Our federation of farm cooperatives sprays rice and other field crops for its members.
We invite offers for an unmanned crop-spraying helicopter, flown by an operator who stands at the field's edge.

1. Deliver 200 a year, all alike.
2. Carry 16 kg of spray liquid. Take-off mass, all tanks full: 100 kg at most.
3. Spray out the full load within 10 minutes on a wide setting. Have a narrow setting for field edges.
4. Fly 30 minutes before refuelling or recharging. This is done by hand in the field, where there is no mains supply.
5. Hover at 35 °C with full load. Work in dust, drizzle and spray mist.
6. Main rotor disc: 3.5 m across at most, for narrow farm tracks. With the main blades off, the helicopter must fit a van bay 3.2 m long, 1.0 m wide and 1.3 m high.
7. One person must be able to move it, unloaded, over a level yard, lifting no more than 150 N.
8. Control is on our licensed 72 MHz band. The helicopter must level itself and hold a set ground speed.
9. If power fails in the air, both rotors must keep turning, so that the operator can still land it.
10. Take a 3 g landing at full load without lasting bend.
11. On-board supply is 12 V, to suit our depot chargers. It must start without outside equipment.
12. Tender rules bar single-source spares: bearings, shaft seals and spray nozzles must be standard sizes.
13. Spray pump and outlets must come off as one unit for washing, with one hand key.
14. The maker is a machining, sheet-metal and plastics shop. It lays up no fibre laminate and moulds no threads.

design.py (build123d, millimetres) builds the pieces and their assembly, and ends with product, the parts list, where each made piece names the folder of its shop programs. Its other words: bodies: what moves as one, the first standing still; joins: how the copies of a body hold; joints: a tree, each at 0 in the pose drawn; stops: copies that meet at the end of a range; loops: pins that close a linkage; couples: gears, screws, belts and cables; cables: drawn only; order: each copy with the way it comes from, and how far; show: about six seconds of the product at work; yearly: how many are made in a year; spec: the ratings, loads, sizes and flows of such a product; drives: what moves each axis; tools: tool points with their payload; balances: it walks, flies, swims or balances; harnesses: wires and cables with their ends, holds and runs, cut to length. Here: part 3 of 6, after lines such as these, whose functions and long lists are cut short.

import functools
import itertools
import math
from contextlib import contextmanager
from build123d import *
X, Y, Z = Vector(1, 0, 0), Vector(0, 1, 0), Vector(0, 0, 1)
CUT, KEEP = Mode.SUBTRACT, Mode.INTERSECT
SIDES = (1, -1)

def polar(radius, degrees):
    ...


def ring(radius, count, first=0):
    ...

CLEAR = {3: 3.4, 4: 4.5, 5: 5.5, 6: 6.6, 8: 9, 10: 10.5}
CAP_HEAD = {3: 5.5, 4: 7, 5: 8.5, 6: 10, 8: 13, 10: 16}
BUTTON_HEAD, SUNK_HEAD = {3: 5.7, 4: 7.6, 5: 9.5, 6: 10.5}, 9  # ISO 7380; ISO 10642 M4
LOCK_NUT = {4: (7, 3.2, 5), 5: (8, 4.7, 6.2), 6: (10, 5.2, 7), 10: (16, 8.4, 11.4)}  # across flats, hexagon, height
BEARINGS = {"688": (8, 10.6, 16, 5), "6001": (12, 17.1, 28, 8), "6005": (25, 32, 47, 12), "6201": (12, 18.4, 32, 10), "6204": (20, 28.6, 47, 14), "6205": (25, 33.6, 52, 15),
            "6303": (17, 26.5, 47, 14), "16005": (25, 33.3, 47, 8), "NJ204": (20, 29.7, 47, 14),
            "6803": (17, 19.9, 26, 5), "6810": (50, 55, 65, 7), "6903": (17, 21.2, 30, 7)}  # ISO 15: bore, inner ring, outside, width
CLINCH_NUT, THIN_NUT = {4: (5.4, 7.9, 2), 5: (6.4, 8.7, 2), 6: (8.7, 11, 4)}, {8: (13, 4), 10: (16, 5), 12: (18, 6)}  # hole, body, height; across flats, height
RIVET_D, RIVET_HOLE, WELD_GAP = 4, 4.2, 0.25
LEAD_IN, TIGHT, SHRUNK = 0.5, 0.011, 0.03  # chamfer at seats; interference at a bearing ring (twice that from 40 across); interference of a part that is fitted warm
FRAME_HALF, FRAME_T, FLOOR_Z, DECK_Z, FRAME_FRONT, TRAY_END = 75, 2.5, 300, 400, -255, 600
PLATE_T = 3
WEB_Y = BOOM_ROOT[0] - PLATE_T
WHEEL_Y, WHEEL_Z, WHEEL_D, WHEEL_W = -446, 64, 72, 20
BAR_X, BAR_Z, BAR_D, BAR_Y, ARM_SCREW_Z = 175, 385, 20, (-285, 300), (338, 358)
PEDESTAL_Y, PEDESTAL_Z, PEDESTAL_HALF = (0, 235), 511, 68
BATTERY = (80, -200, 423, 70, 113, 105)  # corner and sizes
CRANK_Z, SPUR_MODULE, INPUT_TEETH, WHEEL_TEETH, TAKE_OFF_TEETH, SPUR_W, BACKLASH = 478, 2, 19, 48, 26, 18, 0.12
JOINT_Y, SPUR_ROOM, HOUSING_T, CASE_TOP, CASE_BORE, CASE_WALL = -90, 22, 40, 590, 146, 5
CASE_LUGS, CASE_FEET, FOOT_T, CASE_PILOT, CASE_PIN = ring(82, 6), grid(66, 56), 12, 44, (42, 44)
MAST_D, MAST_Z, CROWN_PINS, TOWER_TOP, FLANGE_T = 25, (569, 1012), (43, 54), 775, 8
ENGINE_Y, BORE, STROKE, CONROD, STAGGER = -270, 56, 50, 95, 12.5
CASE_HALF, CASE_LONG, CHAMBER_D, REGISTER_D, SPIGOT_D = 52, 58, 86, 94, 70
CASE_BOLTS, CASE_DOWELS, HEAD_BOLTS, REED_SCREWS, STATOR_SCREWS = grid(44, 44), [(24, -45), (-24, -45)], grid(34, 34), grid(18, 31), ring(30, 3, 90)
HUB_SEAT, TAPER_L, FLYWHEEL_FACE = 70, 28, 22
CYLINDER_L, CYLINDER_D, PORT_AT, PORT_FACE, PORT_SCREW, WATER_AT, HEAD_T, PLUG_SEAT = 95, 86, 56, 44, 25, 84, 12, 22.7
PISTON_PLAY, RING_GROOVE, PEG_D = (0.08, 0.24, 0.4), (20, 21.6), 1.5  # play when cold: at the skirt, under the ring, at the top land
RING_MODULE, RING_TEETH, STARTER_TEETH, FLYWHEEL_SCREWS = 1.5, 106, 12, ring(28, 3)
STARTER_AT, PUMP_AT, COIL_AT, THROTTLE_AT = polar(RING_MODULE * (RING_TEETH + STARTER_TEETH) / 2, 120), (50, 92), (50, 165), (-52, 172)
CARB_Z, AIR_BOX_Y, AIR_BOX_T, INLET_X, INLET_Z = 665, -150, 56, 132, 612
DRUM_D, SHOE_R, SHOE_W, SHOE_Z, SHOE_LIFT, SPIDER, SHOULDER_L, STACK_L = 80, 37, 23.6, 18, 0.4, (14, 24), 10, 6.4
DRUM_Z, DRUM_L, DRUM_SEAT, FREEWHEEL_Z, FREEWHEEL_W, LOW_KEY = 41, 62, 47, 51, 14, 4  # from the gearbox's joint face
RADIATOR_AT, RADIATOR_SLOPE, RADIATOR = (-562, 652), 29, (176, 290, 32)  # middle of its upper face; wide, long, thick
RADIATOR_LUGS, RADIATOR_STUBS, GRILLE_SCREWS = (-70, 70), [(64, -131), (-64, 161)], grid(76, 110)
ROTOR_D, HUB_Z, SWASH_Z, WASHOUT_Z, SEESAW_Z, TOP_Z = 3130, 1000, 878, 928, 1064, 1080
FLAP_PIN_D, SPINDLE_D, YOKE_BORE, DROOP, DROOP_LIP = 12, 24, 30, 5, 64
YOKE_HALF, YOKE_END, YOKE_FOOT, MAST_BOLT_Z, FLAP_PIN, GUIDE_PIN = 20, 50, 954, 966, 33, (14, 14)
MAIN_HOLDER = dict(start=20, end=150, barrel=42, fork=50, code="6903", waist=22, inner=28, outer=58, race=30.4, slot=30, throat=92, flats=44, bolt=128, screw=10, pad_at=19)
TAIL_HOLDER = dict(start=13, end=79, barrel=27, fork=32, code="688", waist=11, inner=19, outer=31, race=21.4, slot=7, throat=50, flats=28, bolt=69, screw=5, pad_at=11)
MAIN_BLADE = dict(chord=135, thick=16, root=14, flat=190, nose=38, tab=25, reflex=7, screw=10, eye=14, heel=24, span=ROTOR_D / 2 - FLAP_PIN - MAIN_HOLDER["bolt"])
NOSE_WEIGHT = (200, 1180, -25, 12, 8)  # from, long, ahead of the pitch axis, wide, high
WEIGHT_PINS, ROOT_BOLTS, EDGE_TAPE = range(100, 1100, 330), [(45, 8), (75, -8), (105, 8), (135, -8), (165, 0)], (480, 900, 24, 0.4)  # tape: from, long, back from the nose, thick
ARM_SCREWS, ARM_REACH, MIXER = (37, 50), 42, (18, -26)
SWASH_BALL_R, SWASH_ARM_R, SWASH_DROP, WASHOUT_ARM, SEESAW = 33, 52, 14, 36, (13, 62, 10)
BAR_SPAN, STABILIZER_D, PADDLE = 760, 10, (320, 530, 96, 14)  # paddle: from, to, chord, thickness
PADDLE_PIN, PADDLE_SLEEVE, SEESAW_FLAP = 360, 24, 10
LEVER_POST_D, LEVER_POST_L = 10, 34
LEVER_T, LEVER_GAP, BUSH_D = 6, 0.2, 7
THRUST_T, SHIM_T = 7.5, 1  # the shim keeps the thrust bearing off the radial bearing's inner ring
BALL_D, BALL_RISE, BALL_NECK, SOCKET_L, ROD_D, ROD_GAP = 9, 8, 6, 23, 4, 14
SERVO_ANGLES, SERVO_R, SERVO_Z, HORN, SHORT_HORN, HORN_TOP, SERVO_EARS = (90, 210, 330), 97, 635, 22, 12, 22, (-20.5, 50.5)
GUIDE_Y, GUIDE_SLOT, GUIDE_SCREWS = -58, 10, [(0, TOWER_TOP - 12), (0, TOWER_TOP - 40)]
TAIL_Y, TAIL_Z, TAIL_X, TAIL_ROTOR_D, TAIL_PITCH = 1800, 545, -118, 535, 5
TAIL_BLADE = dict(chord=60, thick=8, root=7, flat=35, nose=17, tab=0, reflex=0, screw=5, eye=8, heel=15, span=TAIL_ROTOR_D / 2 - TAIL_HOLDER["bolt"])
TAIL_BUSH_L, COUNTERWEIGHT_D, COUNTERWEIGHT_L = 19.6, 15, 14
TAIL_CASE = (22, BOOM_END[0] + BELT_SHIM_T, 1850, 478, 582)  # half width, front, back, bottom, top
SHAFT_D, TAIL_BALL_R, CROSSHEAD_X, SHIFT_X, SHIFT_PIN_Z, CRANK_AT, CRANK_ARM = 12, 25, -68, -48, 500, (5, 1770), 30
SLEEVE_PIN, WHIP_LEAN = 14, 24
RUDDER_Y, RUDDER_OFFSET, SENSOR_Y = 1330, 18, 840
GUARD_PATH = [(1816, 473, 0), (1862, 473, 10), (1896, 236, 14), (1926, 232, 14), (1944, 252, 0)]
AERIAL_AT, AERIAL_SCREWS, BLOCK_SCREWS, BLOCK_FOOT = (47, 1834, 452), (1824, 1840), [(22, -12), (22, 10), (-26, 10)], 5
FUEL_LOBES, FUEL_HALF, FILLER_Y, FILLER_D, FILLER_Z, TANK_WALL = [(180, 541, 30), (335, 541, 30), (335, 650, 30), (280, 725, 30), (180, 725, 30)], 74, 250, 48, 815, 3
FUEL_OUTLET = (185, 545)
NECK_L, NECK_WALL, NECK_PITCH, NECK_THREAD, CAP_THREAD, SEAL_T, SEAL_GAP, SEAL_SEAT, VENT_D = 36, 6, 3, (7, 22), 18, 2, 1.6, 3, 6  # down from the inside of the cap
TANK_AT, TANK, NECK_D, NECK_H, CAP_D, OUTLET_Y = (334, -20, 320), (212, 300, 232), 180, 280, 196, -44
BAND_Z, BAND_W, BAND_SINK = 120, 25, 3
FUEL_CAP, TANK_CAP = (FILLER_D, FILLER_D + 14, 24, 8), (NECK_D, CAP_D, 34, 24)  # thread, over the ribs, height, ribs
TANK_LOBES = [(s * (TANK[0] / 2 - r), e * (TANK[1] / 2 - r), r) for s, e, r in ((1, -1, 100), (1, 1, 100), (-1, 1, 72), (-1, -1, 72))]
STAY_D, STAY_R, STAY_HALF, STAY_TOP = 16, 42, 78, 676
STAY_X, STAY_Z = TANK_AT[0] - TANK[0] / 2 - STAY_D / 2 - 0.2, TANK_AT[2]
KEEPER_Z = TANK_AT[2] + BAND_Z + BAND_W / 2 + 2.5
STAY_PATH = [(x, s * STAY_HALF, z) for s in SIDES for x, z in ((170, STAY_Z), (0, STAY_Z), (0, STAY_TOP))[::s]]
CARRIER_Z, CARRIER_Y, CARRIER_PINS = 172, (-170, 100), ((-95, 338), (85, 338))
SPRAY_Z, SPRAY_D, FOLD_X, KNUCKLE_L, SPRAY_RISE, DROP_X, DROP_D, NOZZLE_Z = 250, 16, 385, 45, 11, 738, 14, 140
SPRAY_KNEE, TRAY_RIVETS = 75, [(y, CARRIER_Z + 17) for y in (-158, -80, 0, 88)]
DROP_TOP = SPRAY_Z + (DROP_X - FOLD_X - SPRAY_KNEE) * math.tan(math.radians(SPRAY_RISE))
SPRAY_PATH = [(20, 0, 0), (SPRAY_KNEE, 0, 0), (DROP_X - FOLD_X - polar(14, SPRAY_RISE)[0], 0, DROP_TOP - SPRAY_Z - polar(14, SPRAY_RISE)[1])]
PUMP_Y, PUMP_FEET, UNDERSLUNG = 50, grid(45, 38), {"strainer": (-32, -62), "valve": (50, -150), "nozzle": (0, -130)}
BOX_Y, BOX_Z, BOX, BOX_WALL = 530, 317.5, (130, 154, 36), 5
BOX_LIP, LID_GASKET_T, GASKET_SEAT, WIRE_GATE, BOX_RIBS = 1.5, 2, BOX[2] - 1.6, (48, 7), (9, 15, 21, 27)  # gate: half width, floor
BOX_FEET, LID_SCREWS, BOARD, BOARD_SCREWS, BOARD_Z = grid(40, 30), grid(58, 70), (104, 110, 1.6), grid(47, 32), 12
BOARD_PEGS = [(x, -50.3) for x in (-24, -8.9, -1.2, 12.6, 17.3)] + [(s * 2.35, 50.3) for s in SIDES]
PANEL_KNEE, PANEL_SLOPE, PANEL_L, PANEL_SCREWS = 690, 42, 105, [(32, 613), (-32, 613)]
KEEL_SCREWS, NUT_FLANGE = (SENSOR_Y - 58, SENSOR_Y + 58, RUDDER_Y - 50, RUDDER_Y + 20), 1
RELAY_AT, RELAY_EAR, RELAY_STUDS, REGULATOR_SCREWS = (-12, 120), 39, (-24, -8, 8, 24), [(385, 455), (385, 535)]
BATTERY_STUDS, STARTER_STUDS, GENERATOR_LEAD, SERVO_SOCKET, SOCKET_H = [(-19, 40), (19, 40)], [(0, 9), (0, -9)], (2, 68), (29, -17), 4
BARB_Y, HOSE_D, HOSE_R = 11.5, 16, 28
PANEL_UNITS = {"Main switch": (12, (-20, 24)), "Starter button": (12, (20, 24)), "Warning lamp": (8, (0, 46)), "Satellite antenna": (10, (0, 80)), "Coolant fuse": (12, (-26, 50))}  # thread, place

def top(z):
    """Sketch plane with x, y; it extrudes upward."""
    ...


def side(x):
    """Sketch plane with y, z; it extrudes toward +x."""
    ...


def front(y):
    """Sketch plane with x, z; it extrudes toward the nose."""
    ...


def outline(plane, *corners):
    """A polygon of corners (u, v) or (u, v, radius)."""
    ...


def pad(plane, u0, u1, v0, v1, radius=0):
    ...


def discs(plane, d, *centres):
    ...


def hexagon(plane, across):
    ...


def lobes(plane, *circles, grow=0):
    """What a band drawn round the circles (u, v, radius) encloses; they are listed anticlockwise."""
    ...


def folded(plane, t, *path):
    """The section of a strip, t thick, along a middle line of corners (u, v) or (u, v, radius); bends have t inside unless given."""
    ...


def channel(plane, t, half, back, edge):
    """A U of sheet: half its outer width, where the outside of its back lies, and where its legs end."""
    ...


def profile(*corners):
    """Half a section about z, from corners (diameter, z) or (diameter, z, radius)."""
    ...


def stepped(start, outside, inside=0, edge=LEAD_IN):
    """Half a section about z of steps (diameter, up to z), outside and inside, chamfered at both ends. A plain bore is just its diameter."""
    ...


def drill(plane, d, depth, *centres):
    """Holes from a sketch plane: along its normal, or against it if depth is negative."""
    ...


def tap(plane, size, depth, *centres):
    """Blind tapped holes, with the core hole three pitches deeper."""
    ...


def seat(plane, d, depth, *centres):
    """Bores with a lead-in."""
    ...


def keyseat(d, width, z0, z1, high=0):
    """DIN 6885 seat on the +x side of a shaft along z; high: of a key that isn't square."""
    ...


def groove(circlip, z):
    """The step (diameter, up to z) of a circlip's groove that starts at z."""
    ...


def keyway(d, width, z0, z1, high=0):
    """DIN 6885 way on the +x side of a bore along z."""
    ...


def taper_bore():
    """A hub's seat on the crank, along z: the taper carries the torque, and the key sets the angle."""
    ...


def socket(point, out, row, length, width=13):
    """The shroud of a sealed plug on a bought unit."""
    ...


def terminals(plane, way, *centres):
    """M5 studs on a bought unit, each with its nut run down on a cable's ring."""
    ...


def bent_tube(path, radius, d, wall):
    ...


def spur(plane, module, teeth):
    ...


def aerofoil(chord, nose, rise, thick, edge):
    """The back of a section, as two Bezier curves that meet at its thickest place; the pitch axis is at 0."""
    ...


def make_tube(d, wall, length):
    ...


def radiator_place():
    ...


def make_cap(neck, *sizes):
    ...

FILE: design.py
def make_shift_ring():
    """Stands still on its guide pin and moves the sleeve through a bearing, which lies between a shoulder and a snap ring."""
    foot = TAIL_CASE[3] - LEVER_GAP - LEVER_T - TAIL_Z
    with BuildPart() as shifter:
        extrude(outline(side(-5), (-17, 17, 16), (-17, -12, 10), (-7, -26, 10), (-7, foot), (7, foot), (7, -26, 10), (17, -12, 10), (17, 17, 16)), 10)
        seat(side(5), 26 - TIGHT, -7.5)
        drill(side(2.5), *groove("SB 26", 0))
        drill(side(5), 23, -10)
        drill(side(5), 5.1, -10, (0, SHIFT_PIN_Z - TAIL_Z))
        tap(top(foot), 4, 8)
    return shifter.part


def make_bell_crank():
    with BuildPart() as crank:
        extrude(outline(top(0), (-7, -7, 6), (CRANK_ARM + 6, -7, 6), (CRANK_ARM + 6, 7, 6), (7, 7, 6), (7, CRANK_ARM + 6, 6), (-7, CRANK_ARM + 6, 6)), LEVER_T)
        drill(top(0), BUSH_D, LEVER_T)
        drill(top(0), 4, LEVER_T, (CRANK_ARM, 0), (0, CRANK_ARM))
    return crank.part


def make_tail_hub():
    """Both tail spindles in one piece, along z."""
    shoulder, end = TAIL_HOLDER["inner"] - 5, TAIL_HOLDER["outer"] + 5 + SHIM_T + THRUST_T
    with BuildPart() as hub:
        revolve(stepped(-end, [(8, -shoulder), (10.4, -12), (22, 12), (10.4, shoulder), (8, end)], edge=0.3), Axis.Z)
        drill(side(-12), SHAFT_D, 24)
        drill(front(12), 4, 24)
        for s in SIDES:
            tap(top(s * end), 5, -s * 11)
    return hub.part


def make_stone_guard():
    with BuildPart() as guard:
        extrude(folded(side(-20), 4, *GUARD_PATH), 40)
        extrude(pad(top(200), -13, 13, 1780, 1960), 300, mode=KEEP)
        drill(top(GUARD_PATH[0][1] + 2), CLEAR[5], -4, *[(0, y) for y in AERIAL_SCREWS])
    return guard.part


def make_aerial_bracket():
    """Lies between tail case and stone guard; its leg carries the aerial block."""
    (x, y, z), level = AERIAL_AT, TAIL_CASE[3] - PLATE_T / 2
    with BuildPart() as bracket:
        extrude(folded(front(y + 29), PLATE_T, (-14, level), (x - PLATE_T / 2, level), (x - PLATE_T / 2, z - 20)), 62)
        extrude(outline(top(level - 2), (-20, y - 40), (28, y - 40), (28, y - 17, 6), (-20, y - 17)), 4, mode=CUT)
        drill(top(level + 2), CLEAR[5], -4, *[(0, at) for at in AERIAL_SCREWS])
        drill(side(x), CLINCH_NUT[4][0], -PLATE_T, *[(y + u, z + v) for u, v in BLOCK_SCREWS])
    return bracket.part


def whip_planes():
    """In the aerial block's frame: one whip stands on it, and one leaves it forward and down."""
    return [Plane((17, 0, 16)), Plane((17, -17, -10), x_dir=X, z_dir=(0, *polar(-1, WHIP_LEAN)))]


def make_aerial_block():
    slant = [tuple(whip_planes()[1].from_local_coords((0, s * 9)))[1:] for s in SIDES]
    with BuildPart() as block:
        extrude(lobes(side(0), *[(*at, 7) for at in BLOCK_SCREWS], (-12, -12, 7)), BLOCK_FOOT)
        extrude(outline(side(0), (13, slant[1][1], 4), (13, 16, 4), (-13, 16, 4), *slant), 28)
        drill(side(0), CLEAR[4], BLOCK_FOOT, *BLOCK_SCREWS)
        for plane in whip_planes():
            tap(plane, 6, -12)
    return block.part


# ---------------------------------------------------------------- rotor heads and controls
def servo_window(plane, depth):
    extrude(pad(plane, -15.5, 45.5, -15.5, 15.5, 2), depth, mode=CUT)
    drill(plane, CLEAR[4], depth, *[(x, 0) for x in SERVO_EARS])


def servo_plane(angle):
    """Where a swashplate servo's ears lie: its shaft points at the mast, and its arm lies level."""
    out = Vector(polar(1, angle))
    return Plane(out * SERVO_R - Z.cross(out) * HORN + Z * SERVO_Z, x_dir=Z.cross(out), z_dir=-out)


def make_servo_deck():
    z = CASE_TOP + FLANGE_T
    with BuildPart() as deck:
        extrude(lobes(top(z), *[(*lug, 8) for lug in CASE_LUGS]), PLATE_T)
        for angle in SERVO_ANGLES:
            out = Vector(polar(1, angle))
            across = Plane(Z.cross(out) * 36, x_dir=out, z_dir=out.cross(Z))
            extrude(folded(across, PLATE_T, (60, z + PLATE_T / 2), (SERVO_R - PLATE_T / 2, z + PLATE_T / 2), (SERVO_R - PLATE_T / 2, SERVO_Z + 24)), 86)
            servo_window(servo_plane(angle), PLATE_T)
        drill(top(z), 118, PLATE_T)
        extrude(pad(top(z), 20, 47, JOINT_Y - 10, JOINT_Y + 11, 2), PLATE_T, mode=CUT)
        drill(top(z), CLEAR[6], PLATE_T, *CASE_LUGS)
    return deck.part


def make_swash_guide():
    """A fork that keeps the swashplate's outer ring from turning."""
    pin, face = SWASH_Z - SWASH_DROP, front(GUIDE_Y + PLATE_T)
    with BuildPart() as guide:
        extrude(pad(face, -12, 12, TOWER_TOP - 50, pin + 28, 4), PLATE_T)
        extrude(lobes(face, (0, pin - 22, GUIDE_SLOT / 2), (0, pin + 40, GUIDE_SLOT / 2)), PLATE_T, mode=CUT)
        drill(face, CLEAR[5], PLATE_T, *GUIDE_SCREWS)
    return guide.part


def make_guide_roller():
    """Runs in the fork; its flared bore lets the swashplate's pin tilt and slide."""
    half, neck = PLATE_T / 2 + 0.1, GUIDE_SLOT - 0.2
    with BuildPart() as roller:
        revolve(profile((7, -4), (15, -4), (15, -half), (neck, -half), (neck, half), (15, half), (15, 4), (7, 4), (5.3, 0.5), (5.3, -0.5)), Axis.Z)
    return roller.part


def radial(radius, angle, z=0):
    return Plane((*polar(radius, angle), z), x_dir=Z, z_dir=polar(1, angle))


def make_swash_ring():
    """The half of the swashplate that stands still; z = 0 is the level of its three balls."""
    with BuildPart() as swash:
        with BuildSketch(top(-8)) as plan:
            Circle(38)
            with PolarLocations(SWASH_ARM_R / 2, 3, SERVO_ANGLES[0]):
                Rectangle(SWASH_ARM_R, 12)
            with Locations((0, -24)):
                Rectangle(12, 48)
            fillet([p for p in plan.vertices() if math.hypot(p.X, p.Y) < 39 and abs(p.Y) > 1], 6)
        extrude(amount=13)
        seat(top(-8), 65 - SHRUNK, 11)
        drill(Plane((0, 0, -4), z_dir=-Z), *groove("SB 65", 0))
        drill(top(5), 60, -10)
        for angle in SERVO_ANGLES:
            tap(radial(SWASH_ARM_R, angle), 4, -8)
        drill(front(-48), 5 - SHRUNK, -17)
    return swash.part


def make_swash_hub():
    """The half that turns with the mast; z = 0 is the centre of its spherical bearing."""
    with BuildPart() as hub:
        revolve(stepped(-22, [(49.95, -19.6), groove("SW 50", -19.6), (50 + 2 * TIGHT, -11), (54, -5), (2 * SWASH_BALL_R, 9)], [(42, -9), (47 - SHRUNK, 9)]), Axis.Z)
        for angle in range(0, 360, 90):
            drill(radial(SWASH_BALL_R, angle), 4, -11)
    return hub.part


def make_washout_slider():
    with BuildPart() as slider:
        extrude(pad(top(-11), -YOKE_HALF, YOKE_HALF, -YOKE_HALF - 3, YOKE_HALF + 3, 6), 22)
        seat(top(11), MAST_D + 0.03, -22)
        drill(top(11), 4.1, -22, GUIDE_PIN)
        drill(front(YOKE_HALF + 3), 4, 2 * YOKE_HALF + 6)
    return slider.part


def make_pivot_bush():
    length = LEVER_T + 2 * LEVER_GAP
    with BuildPart() as bush:
        revolve(stepped(0, [(BUSH_D - 0.05, length), (10, length + 1)], 4.1, 0.2), Axis.Z)
    return bush.part


def make_lever(pivots, balls):
    """A flat lever along x with reamed eyes for bushes and tapped holes for balls."""
    ends = sorted([*pivots, *balls])
    with BuildPart() as lever:
        extrude(lobes(top(0), (ends[-1], 0, 5.5), (0, 0, 7.5), (ends[0], 0, 6), (0, 0, 7.5)), LEVER_T)
        drill(top(0), BUSH_D, LEVER_T, *[(x, 0) for x in pivots])
        drill(top(0), 4, LEVER_T, *[(x, 0) for x in balls])
    return lever.part


def make_washout_arm():
    return make_lever([0, -SWASH_BALL_R - BALL_RISE], [WASHOUT_ARM])


def make_mixing_arm():
    return make_lever([0], MIXER)


def make_washout_link():
    with BuildPart() as link:
        extrude(pad(top(-5), -5, 5, -YOKE_HALF - 3, 6, 1), 10)
        drill(top(-5), 4, 10)
        tap(front(-YOKE_HALF - 3), 4, -11)
    return link.part


def make_yoke():
    """z = 0 is the level of the flap pins; the fork on top carries the stabilizer's seesaw, and at rest each blade holder droops onto a lip."""
    foot, crown, ear = YOKE_FOOT - HUB_Z, TOP_Z - HUB_Z, SEESAW[0] + LEVER_GAP
    lip = -(DROOP_LIP - FLAP_PIN) * math.tan(math.radians(DROOP)) - MAIN_HOLDER["barrel"] / 2 / math.cos(math.radians(DROOP))
    edge = [(YOKE_HALF, foot), (YOKE_HALF, -32, 5.5), (DROOP_LIP, -32, 4), (DROOP_LIP, lip), (DROOP_LIP - 3, lip), (YOKE_END, -26, 5.5), (YOKE_END, 19, 3),
            (ear + LEVER_T, 19, 8), (ear + LEVER_T, crown), (ear, crown), (ear, 38, 6)]
    with BuildPart() as yoke:
        extrude(outline(front(YOKE_HALF), *edge, *[(-c[0], *c[1:]) for c in edge[::-1]]), 2 * YOKE_HALF)
        seat(top(foot), MAST_D, MAST_Z[1] - YOKE_FOOT + 1)
        for s in SIDES:
            seat(side(s * YOKE_END), YOKE_BORE, -s * 33)
        drill(front(YOKE_HALF), FLAP_PIN_D - SHRUNK, 2 * YOKE_HALF, (FLAP_PIN, 0), (-FLAP_PIN, 0))
        drill(front(YOKE_HALF), 10.1, 2 * YOKE_HALF, (0, MAST_BOLT_Z - HUB_Z))
        drill(side(-YOKE_HALF), BUSH_D, 2 * YOKE_HALF, (0, SEESAW_Z - HUB_Z))
        drill(top(foot), 4 - SHRUNK, 10.5, GUIDE_PIN)
        drill(top(foot), 3.8, 12, GUIDE_PIN)
    return yoke.part


def make_spindle():
    """z runs out along the blade from the flap pin."""
    shoulder, end = MAIN_HOLDER["inner"] - 7, MAIN_HOLDER["outer"] + 7 + SHIM_T + THRUST_T
    with BuildPart() as spindle:
        revolve(stepped(-14, [(SPINDLE_D, shoulder - 3), (21, shoulder), (17, end)]), Axis.Z)
        drill(front(SPINDLE_D), FLAP_PIN_D + 2, 2 * SPINDLE_D)
        tap(top(end), 10, -23)
    return spindle.part


def blade_holder(start, end, barrel, fork, code, waist, inner, outer, race, slot, throat, flats, bolt, screw, pad_at):
    """Along z; the blade's bolt lies along x, and the leading side is +y."""
    bore, width = BEARINGS[code][2:]
    with BuildPart() as holder:
        revolve(profile((bore + 1, start), (barrel - 1, start), (barrel, start + LEAD_IN), (barrel, throat - 14), (fork, throat - 6), (fork, end - 4), (fork - 4, end),
                        (race, end), (race, outer + width), (bore, outer + width), (bore, outer), (waist, outer), (waist, inner), (bore, inner), (bore, start + LEAD_IN)), Axis.Z)
        extrude(pad(front(fork), -slot / 2, slot / 2, throat, end + 10, min(slot / 2 - 0.2, 6)), 2 * fork, mode=CUT)
        for s in SIDES:
            extrude(pad(side(s * flats / 2), -fork, fork, start - 1, end + 1), s * 5, mode=CUT)
        extrude(pad(front(pad_at), -fork, fork, start - 1, outer), -5, mode=CUT)
        drill(side(-fork), screw + 0.1, 2 * fork, (0, bolt))
    return holder.part


def make_blade_holder():
    with BuildPart() as holder:
        add(blade_holder(**MAIN_HOLDER))
        drill(front(MAIN_HOLDER["pad_at"]), 5, 10, *[(0, z) for z in ARM_SCREWS])
    return holder.part


def make_tail_holder():
    with BuildPart() as holder:
        add(blade_holder(**TAIL_HOLDER))
        drill(front(TAIL_HOLDER["pad_at"]), 4, 8, (0, TAIL_BALL_R))
    return holder.part


def make_pitch_arm():
    """Drawn in its holder's frame; it reaches in to the mast's middle, where the mixing arm hinges on it."""
    face = MAIN_HOLDER["pad_at"]
    with BuildPart() as arm:
        extrude(outline(side(-6), (face, 57), (face, 29), (ARM_REACH - 12, 0, 10), (ARM_REACH - 12, -FLAP_PIN - 8, 3), (ARM_REACH, -FLAP_PIN - 8, 1),
                        (ARM_REACH, -FLAP_PIN + 9), (ARM_REACH - 3, 6, 10), (face + 9, 29, 10), (face + 9, 57, 2)), 12)
        drill(front(face), CLEAR[5], -9, *[(0, z) for z in ARM_SCREWS])
        drill(front(ARM_REACH), 4, 12, (0, -FLAP_PIN))
    return arm.part


def blade_plan(chord, nose, tab, span, screw, heel, **_):
    """A blade's outline about its bolt: a narrow root, the wide cuff if it has one, and the plain outer part."""
    root, trail = 3 * screw, chord - nose
    cuff = [(130, root, 20), (215, trail + tab, 10), (600, trail + tab, 10), (650, trail, 20)] if tab else [(22, root, 10), (60, trail, 10)]
    return [(-heel, -root, screw), (-heel, root, screw), *cuff, (span, trail, 8), (span, -nose, 8), (6 * screw, -nose)]


def blade_section(chord, nose, thick, reflex, **_):
    """Flat underneath; with reflex the trailing edge is swept up, so that the air hardly twists the blade."""
    fore, aft = aerofoil(chord, nose, thick / 4, thick, reflex + 1.6)
    (lead, rise), (trail, edge) = fore[0], aft[-1]
    with BuildSketch(side(0)) as section:
        with BuildLine():
            Bezier(*fore)
            Bezier(*aft)
            Polyline(aft[-1], (trail + 30, edge), (trail + 30, reflex), (trail, reflex), (lead + 0.45 * chord, 0), (lead + rise, 0))
            RadiusArc((lead + rise, 0), fore[0], rise)
        make_face()
    return section.sketch


def make_blade(**blade):
    thick = blade["thick"]
    with BuildPart() as made:
        extrude(blade_section(**blade).moved(Pos(-50, 0, 0)), blade["span"] + 60, dir=X)
        extrude(outline(top(-1), *blade_plan(**{**blade, "nose": blade["nose"] + 0.01})), thick + 2, mode=KEEP)
        extrude(pad(top(blade["root"]), -50, blade["flat"], -100, 100), thick, mode=CUT)
        drill(top(0), blade["eye"] + 0.1, thick)
    return made.part


def weight_groove():
    start, long, y, wide, _ = NOSE_WEIGHT
    return lobes(top(0), (start + long, y, wide / 2 + 0.2), (start, y, wide / 2 + 0.2))


def make_main_blade():
    solid = make_blade(**MAIN_BLADE)
    with BuildPart() as blade:
        add(solid)
        extrude(weight_groove(), NOSE_WEIGHT[4] + 0.1, mode=CUT)
        drill(top(0), 6.1, MAIN_BLADE["root"], *ROOT_BOLTS)
        drill(front(-MAIN_BLADE["nose"]), 4.1, -32, *[(NOSE_WEIGHT[0] + x, NOSE_WEIGHT[4] / 2) for x in WEIGHT_PINS])
    return blade.part


def make_nose_weight():
    """Glued and pinned in its groove, it brings the blade's centre of mass forward, against flutter"""
    _, long, _, wide, high = NOSE_WEIGHT
    with BuildPart() as weight:
        extrude(pad(side(0), -wide / 2, wide / 2, -high / 2, high / 2), long)
        drill(front(wide), 4.1, 2 * wide, *[(x, 0) for x in WEIGHT_PINS])
    return weight.part


def make_tail_blade():
    return make_blade(**TAIL_BLADE)


def make_root_plate():
    """Two of them take the blade's pull of 17 kN out of the wood, through glue and five fitted bolts, and hand it to the steel bush."""
    with BuildPart() as plate:
        extrude(lobes(top(0), (0, 0, 21), (*ROOT_BOLTS[-1], 17)), (MAIN_HOLDER["slot"] - MAIN_BLADE["root"]) / 2)
        drill(top(0), MAIN_BLADE["eye"], 10)
        drill(top(0), 6.1, 10, *ROOT_BOLTS)
    return plate.part


def make_blade_bush():
    half = MAIN_HOLDER["slot"] / 2 - 0.2
    with BuildPart() as bush:
        revolve(stepped(-half, [(MAIN_BLADE["eye"] + SHRUNK, half)], MAIN_BLADE["screw"] + 0.1, 0.3), Axis.Z)
    return bush.part


def make_tail_blade_bush():
    """Spans the holder's bore, and hands the blade's pull to the bolt close to the fork's cheeks."""
    with BuildPart() as bush:
        revolve(stepped(-TAIL_BUSH_L / 2, [(TAIL_BLADE["eye"], TAIL_BUSH_L / 2)], TAIL_BLADE["screw"] + 0.1, 0.3), Axis.Z)
    return bush.part


def make_tail_counterweight():
    """One on each end of the blade's bolt: they cancel the blade's urge to turn flat, and so unload the pitch slider and its servo."""
    with BuildPart() as weight:
        revolve(stepped(0, [(COUNTERWEIGHT_D, COUNTERWEIGHT_L)], TAIL_BLADE["screw"] + 0.1, 0.3), Axis.Z)
    return weight.part


def make_seesaw():
    half, end, high = SEESAW
    with BuildPart() as seesaw:
        extrude(pad(top(-high), -half, half, -end, end, 2), 2 * high)
        drill(front(end), STABILIZER_D + 0.5, 2 * end)
        drill(side(-half), 4, 2 * half)
        for s in SIDES:
            seat(front(s * end), 12, s * 10)
            drill(side(s * half), 4, -s * half, (s * (end - 16), 0))
    return seesaw.part


def make_stabilizer_bar():
    with BuildPart() as bar:
        extrude(discs(top(-BAR_SPAN / 2), STABILIZER_D), BAR_SPAN)
        drill(front(10), 3, 20, *[(0, s * z) for s in SIDES for z in (SEESAW[1] + LEVER_GAP + 5, PADDLE_PIN)])
    return bar.part


def make_stabilizer_lever():
    """It leads its paddle, and its post brings the ball in beside the seesaw's pivot, so that a paddle that rises loses a little pitch."""
    with BuildPart() as lever:
        extrude(lobes(top(0), (0, 0, 10), (WASHOUT_ARM, 0, 5.5)), 10)
        extrude(discs(top(0), LEVER_POST_D, (WASHOUT_ARM, 0)), -LEVER_POST_L)
        drill(top(0), STABILIZER_D + 0.02, 10)
        tap(top(-LEVER_POST_L), 4, 10, (WASHOUT_ARM, 0))
        drill(front(12), 3, 24, (0, 5))
    return lever.part


def paddle_blank():
    """Along z; its nose points to -x."""
    start, end, chord, thick = PADDLE
    fore, aft = aerofoil(chord, 0.28 * chord, 0, thick / 2, 0.8)
    with BuildPart() as paddle:
        with BuildSketch():
            with BuildLine():
                for s in SIDES:
                    for curve in (fore, aft):
                        Bezier(*[(u, s * v) for u, v in curve])
                Line(aft[-1], (aft[-1][0], -aft[-1][1]))
            make_face()
        extrude(amount=end - start, dir=Z)
        extrude(outline(side(-chord), (0, 0), (thick, 0.6), (thick, end - start - 0.6), (0, end - start), (-thick, end - start - 0.6), (-thick, 0.6)), 2 * chord, mode=KEEP)
        revolve(profile((0, -PADDLE_SLEEVE), (11, -PADDLE_SLEEVE), (17, 1 - PADDLE_SLEEVE), (17, 6), (6, 26), (0, 27)), Axis.Z)
    return paddle.part


def make_paddle():
    with BuildPart() as paddle:
        add(paddle_blank())
        drill(top(BAR_SPAN / 2 - PADDLE[0] + 1), STABILIZER_D + 0.1, -100)
        drill(front(10), 3, 20, (0, PADDLE_PIN - PADDLE[0]))
    return paddle.part


def make_rod(length):
    with BuildPart() as rod:
        revolve(stepped(0, [(ROD_D, length)]), Axis.Z)
    return rod.part


def rudder_plane():
    """Where the rudder servo's ears lie, in the frame of its bracket."""
    return Plane((0, 0, 28), x_dir=-X, z_dir=Y)


def make_rudder_bracket():
    with BuildPart() as bracket:
        extrude(folded(side(-60), PLATE_T, (-30, PLATE_T / 2), (PLATE_T / 2, PLATE_T / 2), (PLATE_T / 2, 51)), 90)
        servo_window(rudder_plane(), PLATE_T)
        drill(top(0), CLEAR[4], PLATE_T, *[(y - RUDDER_Y, -RUDDER_OFFSET) for y in KEEL_SCREWS[2:]])
    return bracket.part


# ---------------------------------------------------------------- sprayer
def chemical_tank_body(wall, past=0):
    """The strap lies in a waist round it, and the stay's two feet in grooves across its underside."""
    slant = wall * math.tan(math.pi / 8)
    waist, bed = BAND_W / 2 + 1 + slant, 4 + slant
    sections = [(-waist - BAND_SINK, 0), (-waist, BAND_SINK), (waist, BAND_SINK), (waist + BAND_SINK, 0)]
    with BuildPart() as body:
        extrude(lobes(top(wall), *TANK_LOBES, grow=-wall), TANK[2] - 2 * wall)
        fillet(body.edges().group_by(Axis.Z)[0], 68 - wall)
        fillet(body.edges().group_by(Axis.Z)[-1], 44 - wall)
        extrude(discs(top(TANK[2] / 2), NECK_D - 2 * wall), NECK_H - NECK_L + past - TANK[2] / 2)
        fillet(body.edges(Select.NEW), 1 + wall)
        drill(top(BAND_Z + sections[0][0]), 2 * TANK[1], 2 * sections[-1][0])
        loft([lobes(top(BAND_Z + z), *TANK_LOBES, grow=-wall - sunk) for z, sunk in sections], ruled=True)
        for y in (-STAY_HALF, STAY_HALF):
            z = STAY_D / 2 + wall
            extrude(outline(side(-TANK[0]), (y - bed, z), (y - bed - 15, z - 15), (y + bed + 15, z - 15), (y + bed, z)), 2 * TANK[0], mode=CUT)
    return body.part


def make_chemical_tank():
    with BuildPart() as tank:
        add(chemical_tank_body(0))
        add(chemical_tank_body(TANK_WALL, 1), mode=CUT)
        drill(top(0), 20, 5, (0, OUTLET_Y))
    return tank.part


def make_tank_cap():
    return make_cap(*TANK_CAP)


def make_tank_stay():
    with BuildPart() as stay:
        bent_tube(STAY_PATH, STAY_R, STAY_D, 2)
        drill(side(-STAY_D), CLEAR[4], 2 * STAY_D, (STAY_HALF, BAR_Z), (-STAY_HALF, BAR_Z))
        for s in SIDES:  # the screws lie flush, so that the tank bears on the tubes
            add(Solid.make_cone(SUNK_HEAD / 2, 1, SUNK_HEAD / 2 - 1, Plane((STAY_D / 2, s * STAY_HALF, BAR_Z), z_dir=-X)), mode=CUT)
        drill(side(-STAY_D), 4, 2 * STAY_D, (STAY_HALF, KEEPER_Z), (-STAY_HALF, KEEPER_Z))  # pins keep the tank's strap from riding up
    return stay.part


def make_stay_bracket():
    """Sits on the tank bar, and takes a leg of the stay in its groove."""
    reach = STAY_X - BAR_X
    with BuildPart() as bracket:
        extrude(outline(front(10), (-16, -16, 15), (reach - 2, -16), (reach - 2, 16), (-16, 16, 15)), 20)
        seat(front(10), BAR_D + 0.1, 20)
        drill(top(-16), STAY_D, 32, (reach, 0))
        tap(side(reach - STAY_D / 2 + 1), 4, -12)
        drill(top(-16), 5, 32)
    return bracket.part


def make_pump_tray():
    fore, aft = CARRIER_Y
    with BuildPart() as tray:
        extrude(channel(front(aft), PLATE_T, FRAME_HALF, CARRIER_Z, CARRIER_Z + 26), aft - fore)
        drill(side(-FRAME_HALF), RIVET_HOLE, 2 * FRAME_HALF, *TRAY_RIVETS)
        drill(top(CARRIER_Z), CLEAR[5], PLATE_T, *[(x, PUMP_Y + y) for x, y in PUMP_FEET], *[(x + s * 14, y) for x, y in UNDERSLUNG.values() for s in SIDES])
    return tray.part


def make_carrier_side():
    fore, aft = CARRIER_Y
    with BuildPart() as plate:
        extrude(pad(side(0), fore, aft, CARRIER_Z + 6, 350, 8), PLATE_T)
        for y0, y1 in ((fore + 16, -24), (24, aft - 16)):
            extrude(pad(side(0), y0, y1, CARRIER_Z + 27, 296, 12), PLATE_T, mode=CUT)
        drill(side(0), SPRAY_D + WELD_GAP, PLATE_T, (0, SPRAY_Z))
        drill(side(0), 12, PLATE_T, CARRIER_PINS[0])
        drill(side(0), CLEAR[5], PLATE_T, CARRIER_PINS[1])
        drill(side(0), RIVET_HOLE, PLATE_T, *TRAY_RIVETS)
    return plate.part

def make_cross_tube():
    return make_tube(SPRAY_D, 2, 2 * (FOLD_X - SPRAY_PATH[0][0]))


def make_boom_knuckle():
    """Half of a boom's folding joint: a tongue under z = 0, and a socket for the tube along +x."""
    with BuildPart() as knuckle:
        extrude(outline(top(-11), (-11, -11, 11), (KNUCKLE_L, -11), (KNUCKLE_L, 11), (-11, 11)), 22)
        extrude(pad(top(-0.25), -12, 11.1, -12, 12), 12, mode=CUT)
        drill(top(-11), 6.1, 22)
        drill(side(KNUCKLE_L), SPRAY_D + WELD_GAP, SPRAY_PATH[0][0] - KNUCKLE_L)
    return knuckle.part


def make_spray_boom():
    with BuildPart() as boom:
        bent_tube(SPRAY_PATH, 80, SPRAY_D, 1.5)
    return boom.part


def elbow_mouth():
    return Plane((-polar(30, SPRAY_RISE)[0], 0, -polar(30, SPRAY_RISE)[1]), x_dir=Y, z_dir=(polar(1, SPRAY_RISE)[0], 0, polar(1, SPRAY_RISE)[1]))


def make_boom_elbow():
    """z runs out along the boom."""
    with BuildPart() as elbow:
        extrude(pad(top(0), -11, 11, -11, 11, 3), 42)
        drill(top(0), SPRAY_D + WELD_GAP, 16)
        drill(Plane(elbow_mouth().location.inverse() * top(-20).location), DROP_D + WELD_GAP, 40)
    return elbow.part


def make_nozzle_drop():
    return make_tube(DROP_D, 1.5, round(DROP_TOP) + 16 - NOZZLE_Z)


# ---------------------------------------------------------------- electrics
def box_room(z):
    a, b, c, d = BOX[0] / 2 - BOX_WALL, BOX[1] / 2 - BOX_WALL, BOX[0] / 2 - 12, BOX[1] / 2 - 12
    corner = [(a, d, 5), (c, d, 2), (c, b, 5)]
    room = corner + [(-u, v, r) for u, v, r in corner[::-1]]
    return outline(top(z), *room, *[(-u, -v, r) for u, v, r in room])


def box_plan(z, inset=0):
    wide, long = BOX[0] / 2 - inset, BOX[1] / 2 - inset
    return pad(top(z), -wide, wide, -long, long, 7 - inset)


def make_controller_box():
    """The board and all its plugs lie inside; the wires leave through a rubber seal in the gate of each end wall."""
    wide, long, high = BOX[0] / 2, BOX[1] / 2, BOX[2]
    with BuildPart() as box:
        extrude(box_plan(0), high)
        extrude(box_room(BOX_WALL), high, mode=CUT)
        extrude(box_plan(GASKET_SEAT, BOX_LIP), high, mode=CUT)  # the lid seats on the lip with its gasket squeezed by a fifth
        extrude(pad(top(WIRE_GATE[1]), -WIRE_GATE[0], WIRE_GATE[0], -long, long), high, mode=CUT)
        drill(top(0), 4, BOX_WALL, *BOX_FEET)  # the studs in the floor go in with thread sealant
        drill(top(0), 3, BOX_WALL, *BOARD_SCREWS)
        tap(top(GASKET_SEAT), 4, -10, *LID_SCREWS)
        for s in SIDES:
            extrude([pad(side(s * wide), -long, long, z - 1.5, z + 1.5) for z in BOX_RIBS], -s * 1.5, mode=CUT)
    return box.part


def make_lid_gasket():
    with BuildPart() as gasket:
        extrude(box_plan(0, BOX_LIP + 0.3), LID_GASKET_T)
        extrude(box_room(0), LID_GASKET_T, mode=CUT)
        drill(top(0), CLEAR[4], LID_GASKET_T, *LID_SCREWS)
    return gasket.part


def make_wire_seal(ways):
    """Slit up to each hole: it is pushed down over the wires, and bedded in silicone."""
    (half, floor), face = WIRE_GATE, front(BOX_WALL / 2)
    with BuildPart() as seal:
        extrude(pad(face, -half, half, floor, GASKET_SEAT), BOX_WALL)
        for x, z, d in ways:
            drill(face, d, BOX_WALL, (x, z))
            extrude(pad(face, x - 0.4, x + 0.4, floor, z), BOX_WALL, mode=CUT)
    return seal.part


def make_controller_lid():
    with BuildPart() as lid:
        extrude(box_plan(0), 2)
        drill(top(0), CLEAR[4], 2, *LID_SCREWS)
    return lid.part


def make_controller_board():
    with BuildPart() as board:  # lacquered against damp
        extrude(pad(top(0), -BOARD[0] / 2, BOARD[0] / 2, -BOARD[1] / 2, BOARD[1] / 2), BOARD[2])
        drill(top(0), 3.2, BOARD[2], *BOARD_SCREWS)
        drill(top(0), 3, BOARD[2], *BOARD_PEGS)  # for the pegs of the Micro-Fit headers
    return board.part


def panel_plane():
    """The sloping face of the switch panel, from its knee upward."""
    along, out = Vector(0, -polar(1, PANEL_SLOPE)[0], polar(1, PANEL_SLOPE)[1]), Vector(0, *polar(1, PANEL_SLOPE)[::-1])
    return Plane(Vector(0, WEB_Y - 1, PANEL_KNEE) + out, x_dir=along.cross(out), z_dir=out)


def make_switch_panel():
    run, rise = polar(PANEL_L, PANEL_SLOPE)
    with BuildPart() as panel:
        extrude(folded(side(-40), 2, (WEB_Y - 1, 598), (WEB_Y - 1, PANEL_KNEE), (WEB_Y - 1 - run, PANEL_KNEE + rise)), 80)
        drill(front(WEB_Y), CLEAR[4], 2, *PANEL_SCREWS)
        for size, place in PANEL_UNITS.values():
            drill(panel_plane(), size + 0.2, -2, place)
    return panel.part


# ---------------------------------------------------------------- bought parts
def make_round(start, outside, inside=0, edge=0):
    with BuildPart() as part:
        revolve(stepped(start, outside, inside, edge), Axis.Z)
    return part.part


def make_cap_screw(size, length):
    with BuildPart() as screw:
        revolve(stepped(-length, [(size, 0), (CAP_HEAD[size], size)], edge=size / 10), Axis.Z)
        extrude(hexagon(top(size), {3: 2.5, 8: 6, 10: 8}.get(size, size - 1)), -0.55 * size, mode=CUT)
    return screw.part


def make_button_screw(size, length):
    head, high = BUTTON_HEAD[size], 0.55 * size
    with BuildPart() as screw:
        revolve(profile((0, -length), (0.8 * size, -length), (size, 0.5 - length), (size, 0), (head, 0), (head, 0.3 * high), (0.76 * size, high), (0, high)), Axis.Z)
        extrude(hexagon(top(high), 0.6 * size), -0.6 * high, mode=CUT)
    return screw.part


def make_sunk_screw(size, length):
    with BuildPart() as screw:
        revolve(profile((0, 0), (2.24 * size, 0), (size, -0.62 * size), (size, -length), (0, -length)), Axis.Z)
        extrude(hexagon(top(0), 2.5), -1.5, mode=CUT)
    return screw.part


def make_hexagon_screw(size, length):
    with BuildPart() as screw:
        revolve(stepped(-length, [(size, 1)]), Axis.Z)
        extrude(hexagon(top(0), LOCK_NUT[size][0]), 0.7 * size)
    return screw.part


def make_set_screw(size, length):
    with BuildPart() as screw:
        revolve(stepped(-length, [(size, 0)]), Axis.Z)
        extrude(hexagon(top(0), size / 2), -2.3, mode=CUT)
    return screw.part


def make_screw_plug():
    with BuildPart() as plug:
        revolve(stepped(-8, [(10, 0), (15, 4)]), Axis.Z)
        extrude(hexagon(top(4), 5), -5, mode=CUT)
    return plug.part


def make_lock_nut(size):
    across, flats, high = LOCK_NUT[size]
    with BuildPart() as nut:
        extrude(hexagon(top(0), across), flats)
        extrude(discs(top(0), 0.9 * across), high)
        drill(top(0), size, high)
    return nut.part


def make_thin_nut(size):
    across, high = THIN_NUT[size]
    with BuildPart() as nut:
        extrude(hexagon(top(0), across), high)
        drill(top(0), size, high)
    return nut.part


def make_clinch_nut(size):
    hole, body, high = CLINCH_NUT[size]
    return make_round(-0.9, [(hole, 0), (body, high)], size)


def make_tube_plug(d):
    return make_round(-10, [(d - 3.5, 0), (d, 3)], edge=1)


def make_grommet(bore, hole, wall, flange):
    """Its flange lies on z = 0, and its lip springs out behind the wall."""
    return make_round(-wall - 3, [(hole + 2.4, -wall), (hole + 0.4, 0), (flange, 2)], bore, 0.8)


def make_rivet(grip):
    with BuildPart() as rivet:
        revolve(profile((0, -grip - 2.4), (4, -grip - 2.4), (7, -grip), (RIVET_D, -grip), (RIVET_D, 0), (7, 0), (4, 2.4), (0, 2.4)), Axis.Z)
    return rivet.part


def make_dowel(d, length):
    return make_round(0, [(d, length)], edge=0.3)


def make_spring_pin(d, length):
    return make_tube(d, d / 5, length)  # as driven in, with its slot shut


def make_key(width, length, high=0):
    with BuildPart() as key:
        extrude(lobes(top(0), (width / 2, 0, width / 2), (length - width / 2, 0, width / 2)), high or width)
    return key.part


def make_inner_ring(code):
    bore, middle, _, width = BEARINGS[code]
    return make_round(0, [(middle, width)], bore, 0.4)


def make_outer_ring(code):
    _, middle, outside, width = BEARINGS[code]
    return make_round(0, [(outside, width)], middle + 0.1, 0.4)


def make_swash_ball():
    with BuildPart() as ball:
        Sphere(20.3)
        extrude(discs(top(-11), 50), 22, mode=KEEP)
        drill(top(-11), 30, 22)
    return ball.part


def make_swash_seat():
    with BuildPart() as cup:
        revolve(stepped(-9, [(47, 9)]), Axis.Z)
        Sphere(20.4, mode=CUT)
    return cup.part


def make_rod_end_ball():
    with BuildPart() as ball:
        revolve(profile((0, -BALL_RISE), (8, -BALL_RISE), (8, 2 - BALL_RISE), (5.6, 4 - BALL_RISE), (5.6, BALL_NECK), (0, BALL_NECK)), Axis.Z)
        Sphere(BALL_D / 2)
        drill(top(BALL_NECK), 4.05, -20)
    return ball.part


def make_rod_end():
    with BuildPart() as socket:
        extrude(discs(side(-2), 15), 4)
        revolve(profile((0, 6), (3.6, 6), (8, 10), (8, SOCKET_L), (0, SOCKET_L)), Axis.Z)
        drill(top(SOCKET_L), ROD_D, -12)
        Sphere(BALL_D / 2 + 0.04, rotation=(0, 90, 0), mode=CUT)
    return socket.part


def make_servo_case():
    with BuildPart() as case:
        extrude(pad(top(-40), -15, 45, -15, 15, 3), 52)
        extrude(pad(top(-3), SERVO_EARS[0] - 4.5, SERVO_EARS[1] + 4.5, -13, 13, 2), 3)
        drill(top(-3), CLEAR[4], 3, *[(x, 0) for x in SERVO_EARS])
        drill(top(2), 8.1, 10)
        extrude(pad(front(15), SERVO_SOCKET[0] - 12.5, SERVO_SOCKET[0] + 12.5, SERVO_SOCKET[1] - 8, SERVO_SOCKET[1] + 8, 3), 1, mode=CUT)  # its socket lies flush
    return case.part


def make_servo_arm():
    with BuildPart() as arm:
        extrude(discs(top(2), 8), 14)
        extrude(lobes(top(HORN_TOP - 6), (0, 0, 8), (HORN, 0, 5)), 6)
        drill(top(HORN_TOP), 4, -6, (HORN, 0), (SHORT_HORN, 0))
    return arm.part


def make_generator_stator():
    with BuildPart() as stator:
        revolve(stepped(0, [(68, 11)], 38, 0), Axis.Z)
        extrude(discs(top(2), 14, *[p for k, p in enumerate(ring(31, 12, 90)) if k % 4]), 15)
        extrude(lobes(top(0), (14, 28, 4), (*GENERATOR_LEAD, 7.5)), 2)  # its lead lies flat under the rotor's rim, and ends in a grommet
        extrude(discs(top(0), 11.5, GENERATOR_LEAD), -5)
        drill(top(0), CLEAR[4], 11, *STATOR_SCREWS)
    return stator.part


def make_generator_rotor():
    face = FLYWHEEL_FACE
    with BuildPart() as rotor:
        revolve(profile((0, 0), (34, 0), (34, face - 8), (77, face - 8), (77, face - 28), (96, face - 28), (96, face), (34, face), (34, TAPER_L), (0, TAPER_L)), Axis.Z)
        taper_bore()
        drill(top(face), 6, -8, *FLYWHEEL_SCREWS)
    return rotor.part


def make_freewheel():
    with BuildPart() as freewheel:
        revolve(stepped(0, [(DRUM_SEAT, FREEWHEEL_W)], 20), Axis.Z)
        keyway(20, 6, 0, FREEWHEEL_W)
        keyseat(DRUM_SEAT, 3, 1, FREEWHEEL_W - 1)
    return freewheel.part


def make_starter():
    with BuildPart() as starter:
        revolve(stepped(-95, [(46, 0), (26, 22)]), Axis.Z)
        extrude(spur(top(22), RING_MODULE, STARTER_TEETH), 10)
        terminals(top(-95), -1, *STARTER_STUDS)
        drill(top(0), 5, -10, (19, 0), (-19, 0))
    return starter.part


def make_water_pump():
    with BuildPart() as pump:
        revolve(stepped(-72, [(56, -46), (46, 0)]), Axis.Z)
        extrude(discs(front(20), 10, (0, -59)), -22)
        extrude(discs(side(20), 10, (0, -59)), 22)
        socket((23, 0, -32), X, Y, 17)
        drill(top(0), 5, -10, (19, 0), (-19, 0))
    return pump.part


def make_ignition_unit():
    with BuildPart() as unit:
        extrude(pad(top(0), -26, 26, -22, 30, 5), -48)
        extrude(discs(side(-30), 12, (18, -16)), 60)
        socket((26, -8, -24), X, Z, 41)
        drill(top(0), 5, -10, (19, 0), (-19, 0))
    return unit.part


def make_piston_ring():
    with BuildPart() as made:
        revolve(stepped(0, [(BORE - 0.06, 1.5)], BORE - 4.6, 0), Axis.Z)
        extrude(pad(top(0), -BORE, 0, -0.2, 0.2), 2, mode=CUT)
        extrude(pad(top(0), 1.2 - BORE / 2, 0, -PEG_D / 2 - 0.2, PEG_D / 2 + 0.2), 2, mode=CUT)
    return made.part


def make_circlip(seated, free, t):
    with BuildPart() as clip:  # lugs are left off
        revolve(stepped(0, [(max(seated, free), t)], min(seated, free), 0), Axis.Z)
        extrude(pad(top(0), 0, seated, -2, 2), t, mode=CUT)
    return clip.part


def make_flap_pin():
    half = YOKE_HALF
    return make_round(-half - 3, [(FLAP_PIN_D, -half - 1.05), (8, -half), (FLAP_PIN_D, half), (8, half + 1.05), (FLAP_PIN_D, half + 3)], edge=0.3)


def make_e_clip():
    with BuildPart() as clip:
        revolve(stepped(0, [(16, 1)], 8, 0), Axis.Z)
        extrude(pad(top(0), 0, 10, -3.4, 3.4), 1, mode=CUT)
    return clip.part


def make_cable_stop():
    with BuildPart() as stop:
        revolve(stepped(0, [(11, HORN_TOP + 3)], [(5, 10), (0, HORN_TOP + 3)]), Axis.Z)
        drill(side(-6), 4.4, 12, (0, HORN_TOP - 3))
    return stop.part


def make_spark_plug():
    with BuildPart() as plug:
        revolve(stepped(-12.7, [(14, 0), (20, 3), (12, 14), (18, 60)]), Axis.Z)
        extrude(hexagon(top(3), 20.8), 8)
    return plug.part


def make_reed_case():
    high = CARB_Z - CRANK_Z - CASE_HALF
    with BuildPart() as case:
        extrude(pad(top(0), -24, 24, -37, 37, 5), 6)
        extrude(pad(top(0), -18, 18, -22, 22, 8), high)
        extrude(pad(side(-22), -25, 25, high - 28, high + 34, 8), 44)
        extrude(pad(top(high + 26), 12, 22, -16, -8), 17)  # the throttle cable's stop
        drill(front(0), 4.4, 20, (18, high + 37.5))
        extrude(discs(front(30), 7, (0, 30)), 10)  # pulse nipple, on the crankcase's side of the reeds
        drill(front(30), 3, 30, (0, 30))
        drill(top(0), 28, high + 14)
        drill(front(25), 32, 14, (0, high))
        drill(top(0), CLEAR[5], 6, *REED_SCREWS)
    return case.part


def make_carburettor():
    """y = 0 is the face of the reed case."""
    long = AIR_BOX_Y - AIR_BOX_T / 2 - ENGINE_Y - 25
    with BuildPart() as carb:
        for d, y0, y1 in ((32, -10, 0), (44, 0, long - 12), (54, long - 12, long - 2), (34, long - 2, long + 12), (35.4, long + 6.4, long + 9)):
            extrude(discs(front(y1), d), y1 - y0)
        extrude(discs(top(-58), 42, (0, 28)), 44)
        extrude(discs(top(0), 22, (0, 28)), 34)
        extrude(discs(side(-25), 12, (28, -30)), 10)  # fuel inlet
        extrude(discs(side(25), 7, (28, -30)), -10)  # the fuel pump's pulse inlet
        drill(front(long + 12), 26, long + 22)
        drill(top(-16), 6.1, 50, (0, 28))
    return carb.part


def make_throttle():
    with BuildPart() as throttle:
        revolve(stepped(-16, [(6, 34.5), (36, 40.5)], edge=0), Axis.Z)
        extrude(discs(Plane(origin=(0, 0, 0), z_dir=(1, 1, 0)), 25), 0.5, both=True)
    return throttle.part


def make_radiator():
    half, end, thick = RADIATOR[0] / 2, RADIATOR[1] / 2, RADIATOR[2]
    with BuildPart() as radiator:
        extrude(pad(side(-half), -end - 4, end + 34, -thick, 0, 4), 2 * half)
        for y in range(-120, 121, 16):
            extrude(pad(top(0), -66, 66, y - 5, y + 5), -3, mode=CUT)
        extrude(discs(top(-thick - 16), 10, *RADIATOR_STUBS), 16)
        extrude(discs(top(0), 30, (0, end + 18)), 12)
        drill(top(0), 5, -9, *GRILLE_SCREWS)
        for s in SIDES:
            drill(side(s * half), 5, -s * 9, *[(y, -thick / 2) for y in RADIATOR_LUGS])
    return radiator.part


def make_block(wide, long, high, radius=3):
    with BuildPart() as block:
        extrude(pad(top(0), -wide / 2, wide / 2, -long / 2, long / 2, radius), high)
    return block.part


def make_eared_unit(long, wide, high, ears, hole, fins=0):
    """A boxed unit with a screw ear at each end."""
    with BuildPart() as unit:
        extrude(pad(top(0), -long / 2, long / 2, -wide / 2, wide / 2, 5), high)
        extrude(lobes(top(0), (ears, 0, 7), (-ears, 0, 7)), 3)
        drill(top(0), hole, 3, (ears, 0), (-ears, 0))
        for k in range(fins):
            x = (k - (fins - 1) / 2) * 8
            extrude(pad(top(high), x - 2.5, x + 2.5, -wide, wide), -10, mode=CUT)
    return unit.part


def make_battery():
    with BuildPart() as battery:
        extrude(pad(top(0), -BATTERY[3] / 2, BATTERY[3] / 2, -BATTERY[4] / 2, BATTERY[4] / 2, 3), BATTERY[5])
        terminals(top(BATTERY[5]), 1, *BATTERY_STUDS)
    return battery.part


def make_starter_relay():
    box = make_eared_unit(64, 34, 32, RELAY_EAR, CLEAR[4])
    with BuildPart() as relay:
        add(box)
        terminals(top(32), 1, *[(x, 0) for x in RELAY_STUDS])
        socket((0, 17, 16), Y, X, 22, 16)
    return relay.part


def make_coolant_hose(name):
    with BuildPart() as hose:
        bent_tube(coolant_paths()[name], HOSE_R, HOSE_D, 3)
    return hose.part


def coolant_paths():
    """From the radiator's foot through the pump, the left and the right cylinder, and back to its head."""
    x, barb, (pump_x, pump_z), y = CASE_HALF + WATER_AT, CRANK_Z + PORT_FACE + 3, (PUMP_AT[0], CRANK_Z + PUMP_AT[1]), ENGINE_Y + STAGGER - BARB_Y
    low, high = [[(radiator_place() * Pos(*stub, -RADIATOR[2] - reach)).position for reach in (3, 70)] for stub in RADIATOR_STUBS]
    left, right, fore, over = ENGINE_Y + STAGGER + BARB_Y, ENGINE_Y - STAGGER + BARB_Y, ENGINE_Y - STAGGER - BARB_Y, 594
    return {"Feed hose": [*low, (x, -480, 520), (x, y, 646), (pump_x, y, 646), (pump_x, y, pump_z + 29)],
            "Pump hose": [(pump_x + 29, y, pump_z), (x, y, pump_z), (x, y, barb)],
            "Cross hose": [(x, left, barb), (x, left, over), (-60, -230, over), (-x, right, over), (-x, right, barb)],
            "Return hose": [(-x, fore, barb), (-x, fore, 600), (-x, high[1].Y, high[1].Z), *high[::-1]]}


def make_strap(width, *circles):
    with BuildPart() as strap:
        extrude(lobes(top(-width / 2), *circles, grow=2), width)
        extrude(lobes(top(-width / 2), *circles), width, mode=CUT)
    return strap.part


def make_fuel_strap():
    return make_strap(16, *[(PEDESTAL_Y[1] - s * (PEDESTAL_HALF - 0.5), PEDESTAL_Z - PLATE_T + 1, 1) for s in SIDES], *FUEL_LOBES[1:], FUEL_LOBES[0])


def make_battery_strap():
    _, y, z, _, long, high = BATTERY
    return make_strap(20, *[(u, v, 0.05) for u, v in ((y, z - PLATE_T), (y + long, z - PLATE_T), (y + long, z + high), (y, z + high))])


def make_tank_band():
    waist = [(x, y, r - BAND_SINK) for x, y, r in TANK_LOBES]
    return make_strap(BAND_W, *waist[:3], *[(STAY_X - TANK_AT[0], s * STAY_HALF, STAY_D / 2) for s in SIDES], waist[3])


def make_fuel_pickup():
    """Lies from the outlet down to the middle of the tank's floor."""
    (y, z), floor = FUEL_OUTLET, PEDESTAL_Z + TANK_WALL + 4.5
    with BuildPart() as pickup:
        bent_tube([(2 - FUEL_HALF, y, z), (-30, y, z), (0, y + 30, floor), (0, FILLER_Y, floor)], 20, 5.1, 0.8)
        extrude(discs(front(FILLER_Y + 18), 7, (0, floor)), 20)
        drill(front(FILLER_Y + 18), 3.5, 20, (0, floor))
    return pickup.part


def make_edge_tape():
    start, long, back, t = EDGE_TAPE
    section = blade_section(**MAIN_BLADE).face().moved(Pos(start, 0, 0))
    with BuildPart() as tape:
        extrude(Face(section.outer_wire().offset_2d(t)), long, dir=X)
        extrude(section, long, dir=X, mode=CUT)
        extrude(pad(top(-5), 0, start + long + 5, back - MAIN_BLADE["nose"], 200), 30, mode=CUT)
    return tape.part


def make_guard_grip():
    with BuildPart() as grip:
        for half_x, half_y, z0, z1 in ((17, 10, 0, 150), (22, 18, 0, 7), (21, 15, 143, 150)):
            extrude(pad(top(z0), -half_x, half_x, -half_y, half_y, 8), z1 - z0)
        extrude(pad(top(0), -12.8, 12.8, -1.8, 1.8), 150, mode=CUT)
    return grip.part


def make_shoulder_screw():
    with BuildPart() as screw:
        revolve(stepped(-9.5, [(5, 0), (6, SHOULDER_L), (10, SHOULDER_L + 4.5)]), Axis.Z)
        extrude(hexagon(top(SHOULDER_L + 4.5), 3), -2.5, mode=CUT)
    return screw.part


def make_wheel_axle():
    with BuildPart() as axle:
        revolve(stepped(-11, [(6, 0), (8, WHEEL_W - 4), (13, WHEEL_W + 1.5)]), Axis.Z)
        extrude(hexagon(top(WHEEL_W + 1.5), 4), -3, mode=CUT)
    return axle.part
